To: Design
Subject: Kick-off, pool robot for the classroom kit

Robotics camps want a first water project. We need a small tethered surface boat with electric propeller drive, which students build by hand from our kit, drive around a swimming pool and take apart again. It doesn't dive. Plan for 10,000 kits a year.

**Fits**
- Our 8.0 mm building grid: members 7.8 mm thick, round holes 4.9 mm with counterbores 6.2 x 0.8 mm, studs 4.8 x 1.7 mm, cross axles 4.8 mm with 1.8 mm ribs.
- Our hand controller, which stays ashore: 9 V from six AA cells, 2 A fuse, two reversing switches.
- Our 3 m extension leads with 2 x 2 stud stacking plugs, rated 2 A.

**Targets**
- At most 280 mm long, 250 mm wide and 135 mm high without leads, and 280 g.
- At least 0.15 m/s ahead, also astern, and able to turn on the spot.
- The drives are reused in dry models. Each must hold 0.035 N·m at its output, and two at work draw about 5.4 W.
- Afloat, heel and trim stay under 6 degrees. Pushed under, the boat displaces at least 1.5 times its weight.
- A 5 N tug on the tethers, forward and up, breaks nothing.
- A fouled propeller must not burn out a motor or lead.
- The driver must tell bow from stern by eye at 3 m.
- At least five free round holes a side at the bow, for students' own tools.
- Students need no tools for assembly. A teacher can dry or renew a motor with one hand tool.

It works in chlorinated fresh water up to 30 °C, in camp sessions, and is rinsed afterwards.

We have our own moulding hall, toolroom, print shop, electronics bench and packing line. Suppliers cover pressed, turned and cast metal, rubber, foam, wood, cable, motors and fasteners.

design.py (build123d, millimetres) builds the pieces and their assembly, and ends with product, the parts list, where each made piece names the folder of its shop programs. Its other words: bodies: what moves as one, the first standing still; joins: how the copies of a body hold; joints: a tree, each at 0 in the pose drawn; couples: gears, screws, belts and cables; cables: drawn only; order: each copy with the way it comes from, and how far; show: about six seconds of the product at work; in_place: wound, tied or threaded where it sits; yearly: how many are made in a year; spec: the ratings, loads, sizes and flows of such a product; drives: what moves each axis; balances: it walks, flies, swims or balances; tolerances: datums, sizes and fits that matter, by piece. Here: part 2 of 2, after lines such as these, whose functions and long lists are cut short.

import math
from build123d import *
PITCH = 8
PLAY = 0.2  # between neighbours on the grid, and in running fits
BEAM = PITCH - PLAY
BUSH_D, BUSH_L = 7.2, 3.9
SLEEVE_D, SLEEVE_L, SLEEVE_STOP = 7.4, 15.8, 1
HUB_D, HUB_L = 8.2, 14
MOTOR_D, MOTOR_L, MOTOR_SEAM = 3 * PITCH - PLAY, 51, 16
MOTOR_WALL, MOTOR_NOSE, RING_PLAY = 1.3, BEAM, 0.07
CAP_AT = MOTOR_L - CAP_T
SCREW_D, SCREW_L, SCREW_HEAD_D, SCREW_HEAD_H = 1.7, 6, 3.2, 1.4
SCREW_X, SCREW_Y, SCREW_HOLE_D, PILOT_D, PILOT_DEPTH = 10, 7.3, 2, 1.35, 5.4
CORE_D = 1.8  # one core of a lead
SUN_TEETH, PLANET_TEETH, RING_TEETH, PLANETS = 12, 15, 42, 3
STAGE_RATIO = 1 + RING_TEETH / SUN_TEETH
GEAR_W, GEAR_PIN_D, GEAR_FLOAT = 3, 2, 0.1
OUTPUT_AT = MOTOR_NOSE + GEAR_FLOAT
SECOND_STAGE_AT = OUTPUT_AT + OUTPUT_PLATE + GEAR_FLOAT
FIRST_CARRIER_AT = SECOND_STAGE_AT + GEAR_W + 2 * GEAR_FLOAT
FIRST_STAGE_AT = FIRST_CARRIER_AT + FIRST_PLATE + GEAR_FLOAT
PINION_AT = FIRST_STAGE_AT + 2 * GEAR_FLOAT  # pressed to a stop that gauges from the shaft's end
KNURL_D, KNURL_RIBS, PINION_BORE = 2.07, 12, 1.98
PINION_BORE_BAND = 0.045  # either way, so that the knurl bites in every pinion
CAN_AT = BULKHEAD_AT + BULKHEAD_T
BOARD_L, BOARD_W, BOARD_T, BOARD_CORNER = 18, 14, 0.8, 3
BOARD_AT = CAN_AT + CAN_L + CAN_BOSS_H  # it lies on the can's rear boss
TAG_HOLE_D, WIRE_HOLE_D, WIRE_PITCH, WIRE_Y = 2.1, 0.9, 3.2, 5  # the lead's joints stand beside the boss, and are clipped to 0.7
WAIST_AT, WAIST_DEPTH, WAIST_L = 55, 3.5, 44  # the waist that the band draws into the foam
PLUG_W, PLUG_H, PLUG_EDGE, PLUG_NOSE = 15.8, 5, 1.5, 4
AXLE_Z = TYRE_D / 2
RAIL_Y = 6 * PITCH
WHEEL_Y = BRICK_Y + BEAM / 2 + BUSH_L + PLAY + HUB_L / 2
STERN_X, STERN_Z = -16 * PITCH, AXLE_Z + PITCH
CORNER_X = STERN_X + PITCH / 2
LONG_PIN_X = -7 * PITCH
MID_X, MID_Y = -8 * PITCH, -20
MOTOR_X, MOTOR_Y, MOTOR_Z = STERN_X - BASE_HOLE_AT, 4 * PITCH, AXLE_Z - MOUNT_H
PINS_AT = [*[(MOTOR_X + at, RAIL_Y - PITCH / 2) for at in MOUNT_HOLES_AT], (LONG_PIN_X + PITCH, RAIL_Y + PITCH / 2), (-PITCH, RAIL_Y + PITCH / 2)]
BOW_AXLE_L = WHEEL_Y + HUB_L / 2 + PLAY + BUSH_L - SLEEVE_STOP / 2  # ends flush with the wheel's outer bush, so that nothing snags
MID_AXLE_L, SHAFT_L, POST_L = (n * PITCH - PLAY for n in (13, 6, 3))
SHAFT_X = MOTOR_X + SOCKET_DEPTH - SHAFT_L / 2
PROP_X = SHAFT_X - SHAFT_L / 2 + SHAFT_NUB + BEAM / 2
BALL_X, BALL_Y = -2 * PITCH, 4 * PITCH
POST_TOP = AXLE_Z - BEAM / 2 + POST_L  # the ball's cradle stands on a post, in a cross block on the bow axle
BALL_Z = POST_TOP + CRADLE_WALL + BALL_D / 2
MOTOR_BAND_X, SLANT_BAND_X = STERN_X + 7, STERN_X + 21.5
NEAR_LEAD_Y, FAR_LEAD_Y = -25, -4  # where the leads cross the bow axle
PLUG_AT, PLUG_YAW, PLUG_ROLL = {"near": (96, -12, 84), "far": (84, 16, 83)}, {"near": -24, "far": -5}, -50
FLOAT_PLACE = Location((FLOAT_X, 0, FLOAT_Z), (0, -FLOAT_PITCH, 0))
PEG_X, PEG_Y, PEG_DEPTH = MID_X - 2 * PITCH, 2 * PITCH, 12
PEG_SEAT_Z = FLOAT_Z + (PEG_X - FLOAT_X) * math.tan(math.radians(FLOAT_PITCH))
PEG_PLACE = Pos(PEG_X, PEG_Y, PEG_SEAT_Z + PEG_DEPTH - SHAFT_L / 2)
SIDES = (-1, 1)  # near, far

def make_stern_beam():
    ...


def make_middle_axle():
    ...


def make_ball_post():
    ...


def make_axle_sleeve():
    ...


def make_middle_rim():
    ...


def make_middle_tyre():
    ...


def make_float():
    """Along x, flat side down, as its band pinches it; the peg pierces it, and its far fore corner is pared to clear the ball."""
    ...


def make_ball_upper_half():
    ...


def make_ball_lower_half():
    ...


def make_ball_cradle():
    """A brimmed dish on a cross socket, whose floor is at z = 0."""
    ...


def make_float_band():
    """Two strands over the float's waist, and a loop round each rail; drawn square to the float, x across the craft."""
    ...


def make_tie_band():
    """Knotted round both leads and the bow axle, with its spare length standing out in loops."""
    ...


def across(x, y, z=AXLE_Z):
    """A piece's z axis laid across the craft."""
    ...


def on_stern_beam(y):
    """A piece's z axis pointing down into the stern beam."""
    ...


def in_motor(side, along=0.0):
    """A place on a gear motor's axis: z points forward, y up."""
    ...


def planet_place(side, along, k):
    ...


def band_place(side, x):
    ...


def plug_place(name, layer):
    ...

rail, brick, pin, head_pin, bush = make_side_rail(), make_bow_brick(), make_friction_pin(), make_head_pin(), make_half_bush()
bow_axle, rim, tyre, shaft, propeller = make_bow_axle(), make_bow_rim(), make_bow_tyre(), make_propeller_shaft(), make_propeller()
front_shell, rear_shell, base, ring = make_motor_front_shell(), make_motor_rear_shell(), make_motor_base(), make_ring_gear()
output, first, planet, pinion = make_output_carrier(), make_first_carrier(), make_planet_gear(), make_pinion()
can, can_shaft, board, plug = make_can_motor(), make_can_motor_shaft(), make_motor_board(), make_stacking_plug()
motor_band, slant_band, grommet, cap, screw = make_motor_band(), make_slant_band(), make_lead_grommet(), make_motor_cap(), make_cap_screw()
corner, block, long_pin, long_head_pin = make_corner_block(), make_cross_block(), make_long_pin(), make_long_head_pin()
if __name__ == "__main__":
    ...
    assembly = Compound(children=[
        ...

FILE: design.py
        Plane((STERN_X, 0, STERN_Z), x_dir=(0, 1, 0), z_dir=(1, 0, 0)).location * make_stern_beam(),  # Stern beam-1
        *[across(CORNER_X, side * RAIL_Y) * corner for side in SIDES],  # Corner block
        *[across(x, side * y) * pin for side in SIDES for x, y in PINS_AT],  # Friction pin
        *[Location((LONG_PIN_X, side * (RAIL_Y + PITCH / 2), AXLE_Z), (-side * 90, 0, 0)) * long_pin for side in SIDES],  # Long pin
        *[on_stern_beam(side * MOTOR_Y) * head_pin for side in SIDES],  # Head pin
        *[on_stern_beam(side * RAIL_Y) * long_head_pin for side in SIDES],  # Long head pin
        *[Location((0, side * (BOW_AXLE_L + SLEEVE_STOP) / 2, AXLE_Z), (-side * 90, 0, 0)) * bow_axle for side in SIDES],  # Bow axle
        across(0, 0) * make_axle_sleeve(),  # Axle sleeve-1
        *[across(0, side * (WHEEL_Y + end * (HUB_L + BUSH_L + 2 * PLAY) / 2)) * bush for side in SIDES for end in (-1, 1)],  # Half bush
        *[across(0, side * WHEEL_Y) * rim for side in SIDES],  # Bow rim
        *[across(0, side * WHEEL_Y) * tyre for side in SIDES],  # Bow tyre
        across(MID_X, 0) * make_middle_axle(),  # Middle axle-1
        across(MID_X, MID_Y) * make_middle_rim(),  # Middle rim-1
        across(MID_X, MID_Y) * make_middle_tyre(),  # Middle tyre-1
        *[in_motor(side) * front_shell for side in SIDES],  # Motor front shell
        *[in_motor(side) * rear_shell for side in SIDES],  # Motor rear shell
        *[Location((MOTOR_X, side * MOTOR_Y, AXLE_Z + BEAM / 2), (180, 0, 0)) * base for side in SIDES],  # Motor base
        *[in_motor(side) * ring for side in SIDES],  # Ring gear
        *[in_motor(side, OUTPUT_AT) * output for side in SIDES],  # Output carrier
        *[in_motor(side, FIRST_CARRIER_AT) * first for side in SIDES],  # First carrier
        *[planet_place(side, along, k) * planet for side in SIDES for along in (SECOND_STAGE_AT, FIRST_STAGE_AT) for k in range(PLANETS)],  # Planet gear
        *[in_motor(side, PINION_AT) * pinion for side in SIDES],  # Pinion
        *[in_motor(side, CAN_AT) * can for side in SIDES],  # Can motor
        *[in_motor(side, CAN_AT) * can_shaft for side in SIDES],  # Can motor shaft
        *[in_motor(side, BOARD_AT) * board for side in SIDES],  # Motor board
        *[in_motor(side, CAP_AT) * Pos(0, WIRE_Y) * grommet for side in SIDES],  # Lead grommet
        *[in_motor(side, CAP_AT) * cap for side in SIDES],  # Motor cap
        *[in_motor(side, MOTOR_L) * Pos(x * SCREW_X, SCREW_Y) * screw for side in SIDES for x in SIDES],  # Cap screw
        *[Location((SHAFT_X, side * MOTOR_Y, MOTOR_Z), (0, -90, 0)) * shaft for side in SIDES],  # Propeller shaft
        in_motor(-1, PROP_X - MOTOR_X) * propeller,  # Black propeller-1
        in_motor(1, PROP_X - MOTOR_X) * propeller,  # Brown propeller-1
        across(BALL_X / 2, BALL_Y) * block,  # Cross block-1
        *[across(-PITCH, side * RAIL_Y) * block for side in SIDES],  # Cross block
        across(LONG_PIN_X, RAIL_Y - PITCH) * Rot(0, 0, 180) * block,  # Cross block-4
        across(PEG_X + PITCH, PEG_Y) * block,  # Cross block-5
        PEG_PLACE * shaft,  # Float peg-1
        Pos(PEG_X, PEG_Y, PEG_SEAT_Z - BUSH_L / 2) * bush,  # Half bush-5
        Location((BALL_X, BALL_Y, POST_TOP - POST_L / 2), (180, 0, 0)) * make_ball_post(),  # Ball post-1
        Pos(BALL_X, BALL_Y, POST_TOP) * make_ball_cradle(),  # Ball cradle-1
        Location((BALL_X, BALL_Y, BALL_Z), (180, 0, 0)) * make_ball_lower_half(),  # Ball lower half-1
        Pos(BALL_X, BALL_Y, BALL_Z) * make_ball_upper_half(),  # Ball upper half-1
        FLOAT_PLACE * make_float(),  # Float-1
        FLOAT_PLACE * Plane.YZ.offset(WAIST_AT).location * make_float_band(),  # Float band-1
        *[band_place(side, MOTOR_BAND_X) * motor_band for side in SIDES],  # Motor band
        *[band_place(side, SLANT_BAND_X) * slant_band for side in SIDES],  # Slant band
        Pos(0, 0, AXLE_Z) * make_tie_band(),  # Tie band-1
        *[plug_place(name, 0) * plug for name in PLUG_AT],  # Lead plug
        *[plug_place(name, 1) * plug for name in PLUG_AT],  # Tether plug
    ])

GREY, DARK, RED, BLACK = "#a9aeb2 plastic", "#4f5558 plastic", "#c4160e plastic", "#141517 plastic"
CAN = "brushed DC can motor size 130, 9 V, 8100 rpm, 0.007 N m and 0.85 A at stall, knurled shaft"
WORKING, STALL, FREE_SPEED = 0.035, 0.11, 2400  # at the propeller, with 9 V at the plug and the gears in silicone grease: N m, N m, degrees a second
NAMES = ("near", "far")


def made(name, material, finish, **more):
    return {name: {"folder": name.lower().replace(" ", "_"), "material": material, "finish": finish, **more}}


def copies(name, *numbers):
    return [f"{name}-{n}" for n in numbers]


def planet_copies(n, stage):
    """The planets of motor n; stage 2 is at the output."""
    start = (2 * (n - 1) + 2 - stage) * PLANETS
    return copies("Planet gear", *range(start + 1, start + PLANETS + 1))


def point(place, *at):
    return [round(v, 2) for v in (place * Pos(*(at or (0, 0, 0)))).position]


def drive_train(n, side, name):
    """Bodies, joints and couples of one gear motor with its propeller."""
    prop, carrier_, rotor = f"{name} propeller", f"{name} first carrier", f"{name} rotor"
    hinge = lambda joint, on, place: {"name": joint, "type": "hinge", "on": on, "moves": joint, "at": point(place), "axis": [1, 0, 0]}
    bodies = {prop: [f"Output carrier-{n}", f"Propeller shaft-{n}", ("Black propeller-1", "Brown propeller-1")[n - 1]],
              carrier_: [f"First carrier-{n}"], rotor: [f"Can motor shaft-{n}", f"Pinion-{n}"]}
    joints = [hinge(prop, "frame", in_motor(side, MOTOR_NOSE / 2)), hinge(carrier_, "frame", in_motor(side, FIRST_CARRIER_AT)), hinge(rotor, "frame", in_motor(side, CAN_AT))]
    couples, spin = [], -RING_TEETH / PLANET_TEETH
    for stage, on, along, sun_body, sun in ((2, prop, SECOND_STAGE_AT, carrier_, f"First carrier-{n}"), (1, carrier_, FIRST_STAGE_AT, rotor, f"Pinion-{n}")):
        for k, copy in enumerate(planet_copies(n, stage)):
            planet = f"{name} planet {stage}{'abc'[k]}"
            bodies[planet] = [copy]
            joints.append(hinge(planet, on, planet_place(side, along + GEAR_W / 2, k)))
            couples.append({"follows": planet, "drive": on, "ratio": spin, "between": [copy, f"Ring gear-{n}"]})
        couples.append({"follows": sun_body, "drive": on, "ratio": STAGE_RATIO, "between": [sun, planet_copies(n, stage)[0]]})
    return bodies, joints, couples


TRAINS = [drive_train(n, side, name) for n, side, name in zip((1, 2), SIDES, NAMES)]

LEAD_WAYS = {"near": [(-84, -34, 39.5), (-66, -35.5, 39), (-44, -34.5, 42), (-20, -29.5, 49), (0, NEAR_LEAD_Y, AXLE_Z + 3.4), (14, -22, 53), (27, -20, 57), (38, -23, 64), (49, -26, 72), (57, -23, 78), (64, -12, 83), (73, -5, 85)],
             "far": [(-84, 30, 39.5), (-66, 19, 39), (-42, 5, 42), (-20, -2, 49.5), (0, FAR_LEAD_Y, AXLE_Z + 4.7), (19, -6, 54), (38, -8, 62), (54, -5, 71), (61, 5, 78), (64, 14, 82)]}
TETHER_WAYS = {"near": [(72, 2, 96), (58, 7, 105), (30, 22, 122), (5, 27, 138), (-11, 26, 148), (-36, 24, 162), (-63, 23, 182), (-90, 20, 206)],
               "far": [(60, 22, 97), (38, 27, 111), (12, 32, 128), (-10, 34, 146), (-41, 35, 172), (-71, 32, 197)]}


def way(place, *along):
    return [round(v, 3) for v in (place * Pos(*along)).position - place.position]


def cores(side, name):
    """Both cores of one motor's lead, from its board to its plug, and of the tether from there up, as far as it is drawn."""
    runs = []
    for core in SIDES:
        beside = lambda points: [["frame", [x, round(y + core * CORE_D / 2, 1), z]] for x, y, z in points]
        ends = [["frame", point(in_motor(side, at), core * WIRE_PITCH / 2, WIRE_Y, 0), [1, 0, 0]] for at in (BOARD_AT + BOARD_T, MOTOR_L)]
        plugs = [point(plug_place(name, layer), -PLUG_W / 2 - PLUG_NOSE, core * CORE_D / 2, PLUG_H / 2) for layer in (0, 1)]
        runs.append([*ends, *beside(LEAD_WAYS[name]), ["frame", plugs[0], way(plug_place(name, 0), 1, 0, 0)]])
        runs.append([["frame", plugs[1], way(plug_place(name, 1), -1, 0, 0)], *beside(TETHER_WAYS[name])])
    return [{"d": CORE_D, "finish": "black rubber", "through": run} for run in runs]


def pins(n, *which):
    """Friction pins of side n, counted from the stern."""
    return copies("Friction pin", *[(n - 1) * len(PINS_AT) + k for k in which])


def pinned(n):
    """The two copies that each of those pins holds together."""
    motor, rail, brick = (f"{piece}-{n}" for piece in ("Motor rear shell", "Side rail", "Bow brick"))
    return [(motor, f"Corner block-{n}"), (motor, rail), (motor, rail), (rail, brick), (brick, f"Cross block-{n + 1}")]


def motor_steps(n):
    """The lead is soldered to the loose board, and the board to the can. The gears go one by one into the open ring; the can goes in last, from the rear."""
    forward = {"from": [1, 0, 0], "travel": 45}
    return [{"group": f"lead {n}", "steps": [{"put": [f"Motor board-{n}"]}, {"put": [f"Lead grommet-{n}"], **forward}, {"put": [f"Lead plug-{n}"], **forward}]},
            {"group": f"can {n}", "steps": [{"put": [f"Can motor-{n}", f"Can motor shaft-{n}"]}, {"put": [f"Pinion-{n}"], "from": [-1, 0, 0], "travel": 12}, {"put": [f"@lead {n}"], **forward}]},
            {"group": f"motor {n}", "steps": [
                {"put": [f"Motor front shell-{n}"]}, {"put": [f"Ring gear-{n}"], **forward}, {"put": [f"Output carrier-{n}"], **forward}, {"put": planet_copies(n, 2), **forward},
                {"put": [f"First carrier-{n}"], **forward}, {"put": planet_copies(n, 1), **forward}, {"put": [f"Motor rear shell-{n}"], **forward},
                {"put": [f"Motor base-{n}"], "from": [0, 0, 1], "travel": 10}, {"put": [f"@can {n}"], **forward},
                {"put": [f"Motor cap-{n}"], "from": [1, 0, 0], "travel": 8}, {"put": copies("Cap screw", 2 * n - 1, 2 * n), "from": [1, 0, 0], "travel": 10}]}]


def side_steps(n, side):
    outboard, inboard = ({"from": [0, way, 0], "travel": 20} for way in (side, -side))
    return [{"put": [f"@motor {n}"]}, {"put": pins(n, 1, 2, 3), **outboard}, {"put": [f"Corner block-{n}"], **outboard}, {"put": [f"Side rail-{n}"], **outboard},
            {"put": [f"Long pin-{n}", *pins(n, 4)], **outboard}, {"put": [f"Bow brick-{n}"], **outboard},
            {"put": pins(n, 5), **inboard}, {"put": [f"Cross block-{n + 1}"], **inboard},
            {"put": [f"Bow axle-{n}"], "from": [0, side, 0], "travel": 60}]


def wheel_steps(n, side):
    outboard = {"from": [0, side, 0], "travel": 55}
    return [{"put": [f"Half bush-{2 * n - 1}"], **outboard},
            {"group": f"wheel {n}", "steps": [{"put": [f"Bow rim-{n}"]}, {"put": [f"Bow tyre-{n}"], "from": [0, side, 0], "travel": 22}]},
            {"put": [f"@wheel {n}"], **outboard}, {"put": [f"Half bush-{2 * n}"], **outboard}]


ABOVE = {"from": [0, 0, 1], "travel": 30}

product = {
    "name": "Floating pool robot boat with two propellers, tethered",
    "yearly": 10000,
    "pieces": {
        **made("Side rail", "ABS", RED), **made("Stern beam", "ABS", RED), **made("Corner block", "ABS", RED), **made("Bow brick", "ABS", "#c2c4c2 plastic"),
        **made("Friction pin", "acetal (POM)", BLACK), **made("Long pin", "acetal (POM)", "#1c78d0 plastic"),
        **made("Head pin", "acetal (POM)", "white plastic"), **made("Long head pin", "acetal (POM)", "white plastic"),
        **made("Float peg", "acetal (POM)", BLACK, folder="propeller_shaft"),
        **made("Bow axle", "acetal (POM)", BLACK), **made("Middle axle", "acetal (POM)", GREY), **made("Propeller shaft", "acetal (POM)", BLACK), **made("Ball post", "acetal (POM)", GREY),
        **made("Axle sleeve", "ABS", BLACK), **made("Half bush", "ABS", "#77828c plastic"), **made("Cross block", "ABS", DARK),
        **made("Bow rim", "ABS", "#77828c plastic"), **made("Bow tyre", "rubber EPDM", "black rubber"),
        **made("Middle rim", "ABS", GREY), **made("Middle tyre", "rubber EPDM", "black rubber"),
        **made("Black propeller", "ABS", BLACK, folder="propeller"), **made("Brown propeller", "ABS", "#5c2e22 plastic", folder="propeller"),
        **made("Motor front shell", "ABS", DARK), **made("Motor rear shell", "ABS", GREY), **made("Motor cap", "ABS", GREY), **made("Motor base", "ABS", DARK),
        **made("Ring gear", "acetal (POM)", "white plastic"), **made("Pinion", "acetal (POM)", "white plastic"),
        **made("Planet gear", "PBT-GF30", "#e8dfc4 plastic"),
        **made("First carrier", "acetal (POM)", "white plastic"), **made("Output carrier", "acetal (POM)", "#e8761c plastic"),
        **made("Motor board", "FR4", "green"),
        **made("Ball upper half", "ABS", "#f0c808 plastic"), **made("Ball lower half", "ABS", "#f0c808 plastic"), **made("Ball cradle", "ABS", BLACK),
        "Float": {"bought": "extruded PE pool noodle 60 x 18, closed-cell, 30 kg/m3, split and cut to length", "material": "foam", "finish": "#9ccc58 foam", "grams": 4.3},
        "Cap screw": {"bought": f"TAPPING {SCREW_D}x{SCREW_L}", "material": "stainless steel 304", "finish": "stainless steel"},
        "Can motor": {"bought": CAN, "material": "steel", "finish": "zinc steel", "grams": 16},
        "Can motor shaft": {"bought": CAN, "material": "steel", "finish": "steel", "grams": 0.8},
        "Lead grommet": {"bought": "flanged strain relief, moulded onto the 210 mm lead", "material": "TPE", "finish": "black rubber"},
        "Float band": {"bought": "rubber band no. 19, 89 x 1.6 x 1.1", "material": "rubber NR", "finish": "#e2cb9a rubber"},
        "Motor band": {"bought": "rubber band no. 10, 32 x 1.6 x 1.1", "material": "rubber NR", "finish": "#d4c4a0 rubber"},
        "Slant band": {"bought": "rubber band no. 10, 32 x 1.6 x 1.1", "material": "rubber NR", "finish": "#d4c4a0 rubber"},
        "Tie band": {"bought": "round elastic cord 1.8 mm, 320 mm long", "material": "rubber NR", "finish": "#dc4678 rubber"},
        "Lead plug": {"bought": "stacking plug 2 x 2 studs, 9 V 2 A, on a 210 mm lead", "material": "ABS", "finish": "#34414a plastic", "grams": 1.5},
        "Tether plug": {"bought": "stacking plug 2 x 2 studs, 9 V 2 A, on a 3 m extension lead", "material": "ABS", "finish": "#34414a plastic", "grams": 1.5},
    },
    "bodies": {"frame": [], **{f"{name} wheel": [f"Bow rim-{n}", f"Bow tyre-{n}"] for n, name in enumerate(NAMES, 1)}, **TRAINS[0][0], **TRAINS[1][0]},
    "joins": [
        *[[pin, piece, "snap"] for n in (1, 2) for pin, pair in zip(pins(n, 1, 2, 3, 4, 5), pinned(n)) for piece in pair],
        # a pin that is longer than one beam grips the first by its ridges, and catches in the second
        *[join for n in (1, 2) for join in ([f"Long pin-{n}", f"Bow brick-{n}", "snap"], [f"Long pin-{n}", f"Side rail-{n}", "press"])], ["Long pin-2", "Cross block-4", "snap"],
        *[join for n in (1, 2) for pin, under in (("Head pin", "Motor base"), ("Long head pin", "Corner block"))
          for join in ([f"{pin}-{n}", "Stern beam-1", "press"], [f"{pin}-{n}", f"{under}-{n}", "snap"])],
        *[[f"Bow axle-{n}", piece, "press"] for n in (1, 2) for piece in (f"Cross block-{n + 1}", "Axle sleeve-1", *copies("Half bush", 2 * n - 1, 2 * n))],
        *[["Middle axle-1", piece, "press"] for piece in (*copies("Cross block", 4, 5), "Middle rim-1")],
        *[["Float peg-1", piece, "press"] for piece in ("Cross block-5", "Half bush-5", "Float-1")],
        # the tyres have no catch: they are stretched over the rims' flanges
        *[[f"Bow tyre-{n}", f"Bow rim-{n}", "snap"] for n in (1, 2)], ["Middle tyre-1", "Middle rim-1", "snap"],
        # solvent cement fuses the ABS of the ball's halves and its cradle, and shuts the motors' gear cases, which hold only plastics
        *[[f"Motor {a}-{n}", f"Motor {b}-{n}", "glue"] for n in (1, 2) for a, b in (("front shell", "rear shell"), ("base", "front shell"), ("base", "rear shell"))],
        ["Ball upper half-1", "Ball lower half-1", "glue"], ["Ball lower half-1", "Ball cradle-1", "glue"],
        *[[f"Pinion-{n}", f"Can motor shaft-{n}", "press"] for n in (1, 2)], *[[f"Motor board-{n}", f"Can motor-{n}", "solder"] for n in (1, 2)],
        *[[f"Lead grommet-{n}", f"Motor cap-{n}", "press"] for n in (1, 2)],
        *[[f"Propeller shaft-{n}", piece, "press"] for n, colour in ((1, "Black"), (2, "Brown")) for piece in (f"Output carrier-{n}", f"{colour} propeller-1")],
        ["Cross block-1", "Bow axle-2", "press"], ["Ball post-1", "Cross block-1", "press"], ["Ball cradle-1", "Ball post-1", "press"],
        *[["Float band-1", piece, "tie"] for piece in ("Float-1", "Side rail-1", "Side rail-2")],
        *[[f"{band} band-{n}", f"{piece}-{n}", "tie"] for n in (1, 2) for band, rail in (("Motor", "Corner block"), ("Slant", "Side rail")) for piece in (rail, "Motor rear shell")],
        *[["Tie band-1", piece, "tie"] for piece in ("Bow axle-1", "Axle sleeve-1")],
        # the plugs' studs grip as any kit stud does, and pull apart by hand
        *[[f"Tether plug-{n}", f"Lead plug-{n}", "press"] for n in (1, 2)],
    ],
    "joints": [*TRAINS[0][1], *TRAINS[1][1],
               *[{"name": f"{name} wheel", "type": "hinge", "on": "frame", "moves": f"{name} wheel", "at": [0, side * WHEEL_Y, AXLE_Z], "axis": [0, 1, 0]} for side, name in zip(SIDES, NAMES)]],
    "couples": [*TRAINS[0][2], *TRAINS[1][2]],
    # the water asks about 0.001 N m of each drive; both push 0.18 N, which gives about 0.2 m a second
    "drives": [{"joint": f"{name} propeller", "by": [f"Can motor-{n}", f"Can motor shaft-{n}"], "rated": WORKING, "peak": STALL, "speed": FREE_SPEED} for n, name in enumerate(NAMES, 1)],
    # Supply: one rail, 9 V and 2 A at most, from six AA cells in the hand controller ashore, which is left out.
    # Stop: the controller's master switch and its 2 A fuse lie in the plus lead and cut both drives.
    # Near motor: 3 A centre-off reversing switch 1, near tether, stacked plugs, near lead, board; 0.3 A at work and 0.85 A stalled.
    # Far motor: the same by switch 2 and the far tether and lead. Each way has two cores of 0.25 mm2, and the plugs bear 2 A.
    # Each board has a resettable fuse in line, and 100 nF across its motor. No brake, encoder, sensor or fan is aboard.
    # The fuse holds 0.3 A and trips at 0.6 A; a stall through the tether draws 0.65 to 0.74 A. It lies on the can's tag, whose heat
    # brings its trip down to 0.45 A at 60 C, under the 0.52 A of a stall on spent cells. That heat isn't sure to come in time,
    # so a blocked motor isn't safe until an electronic cut-out, still to be worked out, replaces the fuse.
    "cables": [*cores(-1, "near"), *cores(1, "far")],
    "order": [
        *motor_steps(1), *motor_steps(2),
        {"group": "far side", "steps": [*side_steps(2, 1), {"put": copies("Cross block", 1, 4), "from": [0, -1, 0], "travel": 45}]},
        *side_steps(1, -1),
        {"put": ["Axle sleeve-1"], "from": [0, 1, 0], "travel": 15}, {"put": ["Middle axle-1"], "from": [0, 1, 0], "travel": 15},
        {"group": "middle wheel", "steps": [{"put": ["Middle rim-1"]}, {"put": ["Middle tyre-1"], "from": [0, 1, 0], "travel": 22}]},
        {"put": ["@middle wheel"], "from": [0, 1, 0], "travel": 85}, {"put": ["Cross block-5"], "from": [0, 1, 0], "travel": 45}, {"put": ["@far side"], "from": [0, 1, 0], "travel": 45},
        # the five closed bands are hung on the two sides before these are joined, and only stretched over motors and float at their steps
        {"put": ["Stern beam-1"], **ABOVE}, {"put": [*copies("Head pin", 1, 2), *copies("Long head pin", 1, 2)], **ABOVE},
        *[{"put": [f"{band} band-{n}"], "in_place": "wound"} for n in (1, 2) for band in ("Motor", "Slant")],
        {"put": copies("Propeller shaft", 1, 2), "from": [-1, 0, 0], "travel": 15}, {"put": ["Black propeller-1", "Brown propeller-1"], "from": [-1, 0, 0], "travel": 15},
        *wheel_steps(1, -1), *wheel_steps(2, 1),
        {"put": ["Tie band-1"], "in_place": "tied"}, {"put": ["Float peg-1"], **ABOVE}, {"put": ["Half bush-5"], **ABOVE},
        {"put": ["Ball post-1"], **ABOVE}, {"put": ["Ball cradle-1"], **ABOVE},
        {"group": "ball", "steps": [{"put": ["Ball lower half-1"]}, {"put": ["Ball upper half-1"], **ABOVE}]}, {"put": ["@ball"], **ABOVE},
        {"put": ["Float-1"], "from": [0, 0, 1], "travel": 60}, {"put": ["Float band-1"], "in_place": "wound"},
        *[{"put": [f"Tether plug-{n}"], "from": way(plug_place(name, 0), 0, 0, 1), "travel": 5} for n, name in enumerate(NAMES, 1)],
    ],
    "show": [{"move": {"near propeller": 1080, "far propeller": 1080, "near wheel": 180, "far wheel": 180}, "seconds": 2.5, "steady": True},
             {"move": {"near propeller": 1800, "far propeller": 360, "near wheel": 270, "far wheel": 90}, "seconds": 1.8, "steady": True},
             {"move": {"near propeller": 1080, "far propeller": -360, "near wheel": 180, "far wheel": 0}, "seconds": 1.7, "steady": True}],
    "balances": True,  # it floats
    "tolerances": {"Pinion": {"features": [{"at": [PINION_BORE / 2, 0, GEAR_W / 2], "size": [-PINION_BORE_BAND, PINION_BORE_BAND]}]}},
    # The mass is an estimate from the kit's pieces; the loads are a fouled propeller at stall and a tug on the tethers.
    "spec": {"grams": 240, "volts": 9, "watts": 5.4,
             "loads": [*[{"joint": f"{name} propeller", "newton_metres": STALL} for name in NAMES], {"on": "Axle sleeve-1", "newtons": 5, "way": [1, 0, 1]}]},
}
